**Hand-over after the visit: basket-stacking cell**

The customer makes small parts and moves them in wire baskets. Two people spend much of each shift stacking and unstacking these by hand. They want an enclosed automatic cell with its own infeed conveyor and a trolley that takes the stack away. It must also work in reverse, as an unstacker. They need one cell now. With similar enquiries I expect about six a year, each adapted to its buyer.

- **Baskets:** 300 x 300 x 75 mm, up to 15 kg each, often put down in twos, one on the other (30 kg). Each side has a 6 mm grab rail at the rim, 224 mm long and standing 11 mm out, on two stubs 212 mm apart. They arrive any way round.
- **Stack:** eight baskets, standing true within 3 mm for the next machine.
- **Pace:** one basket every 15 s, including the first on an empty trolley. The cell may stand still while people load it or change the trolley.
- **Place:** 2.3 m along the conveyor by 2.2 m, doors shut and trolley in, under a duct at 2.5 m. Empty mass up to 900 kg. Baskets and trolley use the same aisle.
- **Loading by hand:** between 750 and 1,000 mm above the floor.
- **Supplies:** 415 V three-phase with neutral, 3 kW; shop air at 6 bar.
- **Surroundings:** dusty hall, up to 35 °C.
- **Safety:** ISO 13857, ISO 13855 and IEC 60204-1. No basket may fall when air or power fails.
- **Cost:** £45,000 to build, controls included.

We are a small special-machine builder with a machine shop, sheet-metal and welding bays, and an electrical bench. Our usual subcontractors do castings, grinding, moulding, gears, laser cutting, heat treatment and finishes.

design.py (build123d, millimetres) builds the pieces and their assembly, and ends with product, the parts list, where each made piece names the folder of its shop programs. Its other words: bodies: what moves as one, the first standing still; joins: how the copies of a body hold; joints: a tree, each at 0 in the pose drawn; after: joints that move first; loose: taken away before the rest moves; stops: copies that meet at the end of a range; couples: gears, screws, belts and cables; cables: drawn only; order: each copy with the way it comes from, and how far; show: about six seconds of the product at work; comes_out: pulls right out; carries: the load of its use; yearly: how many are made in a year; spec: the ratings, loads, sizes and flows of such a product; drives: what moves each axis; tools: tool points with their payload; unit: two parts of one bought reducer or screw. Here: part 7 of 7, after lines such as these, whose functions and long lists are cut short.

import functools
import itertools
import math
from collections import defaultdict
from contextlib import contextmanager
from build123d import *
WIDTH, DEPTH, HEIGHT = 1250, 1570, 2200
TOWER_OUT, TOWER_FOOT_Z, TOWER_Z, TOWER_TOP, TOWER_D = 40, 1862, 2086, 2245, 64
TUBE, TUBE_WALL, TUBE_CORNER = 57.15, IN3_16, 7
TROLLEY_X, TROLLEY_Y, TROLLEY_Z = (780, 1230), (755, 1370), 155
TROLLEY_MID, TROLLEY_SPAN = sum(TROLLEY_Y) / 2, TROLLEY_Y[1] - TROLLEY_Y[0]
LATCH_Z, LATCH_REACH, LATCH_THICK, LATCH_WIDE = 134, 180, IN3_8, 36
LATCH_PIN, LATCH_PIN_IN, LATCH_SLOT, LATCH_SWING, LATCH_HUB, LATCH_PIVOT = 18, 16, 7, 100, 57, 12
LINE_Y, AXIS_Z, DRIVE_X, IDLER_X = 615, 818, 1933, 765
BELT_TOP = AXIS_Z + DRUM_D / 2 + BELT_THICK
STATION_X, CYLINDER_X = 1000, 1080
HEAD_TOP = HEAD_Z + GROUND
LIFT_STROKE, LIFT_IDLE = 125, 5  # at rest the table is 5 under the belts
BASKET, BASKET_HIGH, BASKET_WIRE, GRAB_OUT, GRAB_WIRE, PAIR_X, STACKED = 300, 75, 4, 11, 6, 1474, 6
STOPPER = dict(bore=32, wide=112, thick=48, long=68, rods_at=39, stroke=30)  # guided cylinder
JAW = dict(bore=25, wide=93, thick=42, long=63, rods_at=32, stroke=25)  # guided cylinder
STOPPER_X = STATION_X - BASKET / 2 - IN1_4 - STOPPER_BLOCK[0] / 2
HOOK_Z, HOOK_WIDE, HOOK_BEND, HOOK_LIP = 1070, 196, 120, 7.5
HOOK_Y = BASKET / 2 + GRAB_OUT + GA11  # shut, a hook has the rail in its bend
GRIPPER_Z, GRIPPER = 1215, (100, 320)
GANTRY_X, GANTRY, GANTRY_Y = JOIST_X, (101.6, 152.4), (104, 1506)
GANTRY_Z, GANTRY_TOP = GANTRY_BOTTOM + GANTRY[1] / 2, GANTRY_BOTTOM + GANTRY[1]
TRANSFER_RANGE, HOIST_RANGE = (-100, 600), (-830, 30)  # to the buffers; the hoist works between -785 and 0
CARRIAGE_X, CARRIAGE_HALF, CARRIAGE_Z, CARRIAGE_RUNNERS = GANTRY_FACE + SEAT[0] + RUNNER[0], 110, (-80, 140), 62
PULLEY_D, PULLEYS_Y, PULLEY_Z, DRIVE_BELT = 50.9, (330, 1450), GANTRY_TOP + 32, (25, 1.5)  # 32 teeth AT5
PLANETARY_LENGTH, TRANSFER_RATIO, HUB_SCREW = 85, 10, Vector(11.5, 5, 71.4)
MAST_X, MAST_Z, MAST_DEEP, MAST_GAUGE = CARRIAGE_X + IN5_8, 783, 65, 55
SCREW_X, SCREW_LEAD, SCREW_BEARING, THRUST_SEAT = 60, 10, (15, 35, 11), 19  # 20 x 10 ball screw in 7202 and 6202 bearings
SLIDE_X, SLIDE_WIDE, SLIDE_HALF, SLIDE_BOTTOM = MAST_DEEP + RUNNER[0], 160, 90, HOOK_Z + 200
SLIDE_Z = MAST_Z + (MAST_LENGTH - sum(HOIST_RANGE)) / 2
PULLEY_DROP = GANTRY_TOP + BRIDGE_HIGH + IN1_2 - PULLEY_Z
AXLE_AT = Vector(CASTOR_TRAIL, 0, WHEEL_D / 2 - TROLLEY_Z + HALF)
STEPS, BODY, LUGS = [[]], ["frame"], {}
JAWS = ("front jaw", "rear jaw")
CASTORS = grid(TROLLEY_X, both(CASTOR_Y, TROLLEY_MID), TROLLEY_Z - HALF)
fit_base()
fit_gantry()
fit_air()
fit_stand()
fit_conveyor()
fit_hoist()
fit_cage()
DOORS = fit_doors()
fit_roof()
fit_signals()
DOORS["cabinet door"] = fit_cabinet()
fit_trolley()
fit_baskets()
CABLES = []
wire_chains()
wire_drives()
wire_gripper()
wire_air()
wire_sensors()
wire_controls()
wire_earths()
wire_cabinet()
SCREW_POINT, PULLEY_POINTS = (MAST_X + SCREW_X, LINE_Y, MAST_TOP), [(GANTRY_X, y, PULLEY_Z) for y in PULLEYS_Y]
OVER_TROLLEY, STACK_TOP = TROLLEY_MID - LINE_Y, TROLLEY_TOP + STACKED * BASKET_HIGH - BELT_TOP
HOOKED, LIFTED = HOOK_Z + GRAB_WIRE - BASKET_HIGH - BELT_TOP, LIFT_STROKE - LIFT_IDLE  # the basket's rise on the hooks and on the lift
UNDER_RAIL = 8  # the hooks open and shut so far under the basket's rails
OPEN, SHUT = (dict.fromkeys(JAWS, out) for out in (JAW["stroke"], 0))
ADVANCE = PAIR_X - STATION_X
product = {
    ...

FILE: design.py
    "joints": [
        {"name": "conveyor", "type": "hinge", "on": "frame", "moves": "drive drum", "at": (DRIVE_X, LINE_Y, AXIS_Z), "axis": (0, -1, 0)},
        {"name": "idler drum", "type": "hinge", "on": "frame", "moves": "idler drum", "at": (IDLER_X, LINE_Y, AXIS_Z), "axis": (0, -1, 0)},
        {"name": "lift", "type": "slide", "on": "frame", "moves": "lift", "at": (STATION_X, LINE_Y, HEAD_TOP), "axis": (0, 0, 1), "range": (-LIFT_IDLE, LIFT_STROKE - LIFT_IDLE)},
        {"name": "stopper", "type": "slide", "on": "frame", "moves": "stopper", "at": (STOPPER_X, LINE_Y, HEAD_TOP + STOPPER["long"]), "axis": (0, 0, 1), "range": (-STOPPER["stroke"], 0)},
        {"name": "transfer", "type": "slide", "on": "frame", "moves": "carriage", "at": (CARRIAGE_X, LINE_Y, GANTRY_Z), "axis": (0, 1, 0), "range": TRANSFER_RANGE},
        {"name": "drive pulley", "type": "hinge", "on": "frame", "moves": "drive pulley", "at": PULLEY_POINTS[0], "axis": (0, 0, 1)},
        {"name": "idler pulley", "type": "hinge", "on": "frame", "moves": "idler pulley", "at": PULLEY_POINTS[1], "axis": (0, 0, 1)},
        {"name": "transfer rotor", "type": "hinge", "on": "frame", "moves": "transfer rotor", "at": (GANTRY_X, PULLEYS_Y[0], PULLEY_Z + PULLEY_DROP + PLANETARY_LENGTH), "axis": (0, 0, 1)},
        {"name": "hoist", "type": "slide", "on": "carriage", "moves": "slide", "at": (MAST_X + SLIDE_X, LINE_Y, SLIDE_Z), "axis": (0, 0, 1), "range": HOIST_RANGE, "after": {"transfer": OVER_TROLLEY, **OPEN}},
        {"name": "screw", "type": "hinge", "on": "carriage", "moves": "screw", "at": SCREW_POINT, "axis": (0, 0, 1)},
        *[{"name": jaw, "type": "slide", "on": "slide", "moves": jaw, "at": (STATION_X, LINE_Y + side * HOOK_Y, GRIPPER_Z - JAW["thick"] / 2), "axis": (0, side, 0), "range": (0, JAW["stroke"])}
          for jaw, side in zip(JAWS, (-1, 1))],
        *[{"name": door, "type": "hinge", "on": "frame", "moves": door, **line} for door, line in DOORS.items()],  # the guard switches' magnets and the cabinet's lock keep them shut
        {"name": "latch", "type": "hinge", "on": "frame", "moves": "latch", "at": (WIDTH, DEPTH - TUBE / 2, LATCH_Z), "axis": (-1, 0, 0), "range": (0, LATCH_SWING)},
        {"name": "trolley", "type": "slide", "on": "frame", "moves": "trolley", "at": (STATION_X, TROLLEY_MID, TROLLEY_Z), "axis": (1, 0, 0), "range": (0, 520), "comes_out": True,
         "after": {"latch": LATCH_SWING}},  # it rolls on its castors, and only the dock's guides steer it
        *[{"name": f"castor wheel {number + 1}", "type": "hinge", "on": "trolley", "moves": f"castor wheel {number + 1}", "at": tuple(point + AXLE_AT), "axis": (0, 1, 0)} for number, point in enumerate(CASTORS)],
        {"name": "baskets", "type": "slide", "on": "frame", "moves": "baskets", "at": (PAIR_X, LINE_Y, BELT_TOP), "axis": (-1, 0, 0), "range": (0, ADVANCE), "loose": True,
         "after": {"basket": 210}},  # they ride on the belts by friction
        {"name": "basket", "type": "slide", "on": "carriage", "moves": "basket", "at": (STATION_X, LINE_Y, BELT_TOP), "axis": (0, 0, 1), "range": (STACK_TOP, 210), "loose": True,
         "after": {"transfer": OVER_TROLLEY, **OPEN}},  # the one in work: the lift and the hooks carry it, not the carriage
    ],
    "stops": [
        *[{"joint": joint, "at": end, "between": pair} for joint, ends, pair in (
            ("lift", (-LIFT_IDLE, LIFT_STROKE - LIFT_IDLE), ["Lift piston-1", "Lift cylinder-1"]),
            ("stopper", (-STOPPER["stroke"], 0), ["Stopper ram-1", "Stopper cylinder-1"]),
            ("front jaw", (0, JAW["stroke"]), ["Jaw ram-1", "Jaw cylinder-1"]),
            ("rear jaw", (0, JAW["stroke"]), ["Jaw ram-2", "Jaw cylinder-2"]),
            ("latch", (0, LATCH_SWING), ["Trolley latch-1", "Latch pin-1"])) for end in ends],
        {"joint": "transfer", "at": TRANSFER_RANGE[0], "between": ["Carriage plate-1", "Buffer-1"]},
        {"joint": "transfer", "at": TRANSFER_RANGE[1], "between": ["Carriage plate-1", "Buffer-2"]},
        {"joint": "hoist", "at": HOIST_RANGE[0], "between": ["Striker-1", "Small buffer-3"]},
        {"joint": "hoist", "at": HOIST_RANGE[1], "between": ["Striker-2", "Small buffer-5"]},
        *[{"joint": door, "at": 0, "between": pair} for door, pair in (
            ("main door", ["Main door stile-2", "Door stop-1"]), ("upper door", ["Upper door stile-1", "Door stop-3"]), ("hatch", ["Hatch stile-1", "Door stop-4"]))],
        {"joint": "cabinet door", "at": 0, "between": ["Cabinet door-1", "Cabinet-1"]},
        {"joint": "trolley", "at": 0, "between": ["Trolley back rail-1", "Small buffer-1"]},
    ],
    "couples": [
        {"follows": "idler drum", "drive": "conveyor", "between": ["Drum-3", "Drum-1"], "belt": "Conveyor belt-1"},
        {"follows": "idler drum", "drive": "conveyor", "between": ["Drum-4", "Drum-2"], "belt": "Conveyor belt-2"},
        {"follows": "drive pulley", "drive": "transfer", "between": ["Drive pulley-1", "Belt clamp-1"], "belt": "Transfer belt-1", "ratio": 360 / (math.pi * PULLEY_D)},
        {"follows": "idler pulley", "drive": "drive pulley", "between": ["Idler pulley-1", "Drive pulley-1"], "belt": "Transfer belt-1"},
        {"follows": "transfer rotor", "drive": "drive pulley", "ratio": TRANSFER_RATIO, "between": ["Planetary input-1", "Planetary output-1"], "unit": True},
        {"follows": "screw", "drive": "hoist", "ratio": -360 / SCREW_LEAD, "between": ["Ball screw-1", "Ball nut-1"], "unit": True},
    ],
    "drives": [
        {"joint": "conveyor", "by": ["Gearmotor-1", "Gearmotor output-1"], "rated": 70, "peak": 105, "speed": 250},  # 15 m/min, with the inverter at 60 Hz
        {"joint": "lift", "by": ["Lift cylinder-1", "Lift piston-1"], "rated": 3000, "peak": 3000, "speed": 150},
        {"joint": "transfer", "by": ["Transfer stator-1", "Transfer rotor-1"], "rated": 470, "peak": 900, "speed": 500, "brake": True},  # the drive limits the peak to the gearbox's 24 N m
        {"joint": "hoist", "by": ["Hoist stator-1", "Hoist rotor-1"], "rated": 1350, "peak": 4000, "speed": 300, "brake": True},
        {"joint": "front jaw", "by": ["Jaw cylinder-1", "Jaw ram-1"], "rated": 225, "peak": 290, "speed": 85},
        {"joint": "rear jaw", "by": ["Jaw cylinder-2", "Jaw ram-2"], "rated": 225, "peak": 290, "speed": 85},
        {"joint": "stopper", "by": ["Stopper cylinder-1", "Stopper ram-1"], "rated": 480, "peak": 480, "speed": 150},
    ],
    "tools": [{"on": "Gripper plate-1", "at": (STATION_X, LINE_Y, HOOK_Z), "payload_kg": 15}, {"on": "Lift table-1", "at": (STATION_X, LINE_Y, BELT_TOP), "payload_kg": 30}],
    "cables": CABLES,
    "order": STEPS[0],
    "show": [
        {"move": {**OPEN, "stopper": -STOPPER["stroke"]}, "seconds": 0.3},
        {"move": {"lift": LIFTED, "basket": LIFTED, "hoist": LIFTED - HOOKED - UNDER_RAIL}, "seconds": 0.9},
        {"move": SHUT, "seconds": 0.3},
        {"move": {"hoist": LIFTED - HOOKED}, "seconds": 0.2},
        {"move": {"hoist": 0, "basket": HOOKED}, "seconds": 0.2},
        {"move": {"transfer": OVER_TROLLEY, "lift": -LIFT_IDLE, "stopper": 0}, "seconds": 1.1},
        {"move": {"hoist": STACK_TOP - HOOKED, "basket": STACK_TOP}, "seconds": 1.2},
        {"move": {"hoist": STACK_TOP - HOOKED - UNDER_RAIL}, "seconds": 0.2},
        {"move": OPEN, "seconds": 0.3},
        {"move": {"hoist": 0, "baskets": ADVANCE, "conveyor": math.degrees(ADVANCE / (BELT_TOP - AXIS_Z))}, "seconds": 1.9},
    ],
    "carries": [{"on": ["Hook-1", "Hook-2"], "newtons": 150}, {"on": ["Lift table-1"], "newtons": 300}, {"on": ["Trolley deck-1"], "newtons": 1200}],
    "spec": {"size": (2040, 1995, TOWER_TOP), "volts": 415, "watts": 3000, "grams": 700000},
}
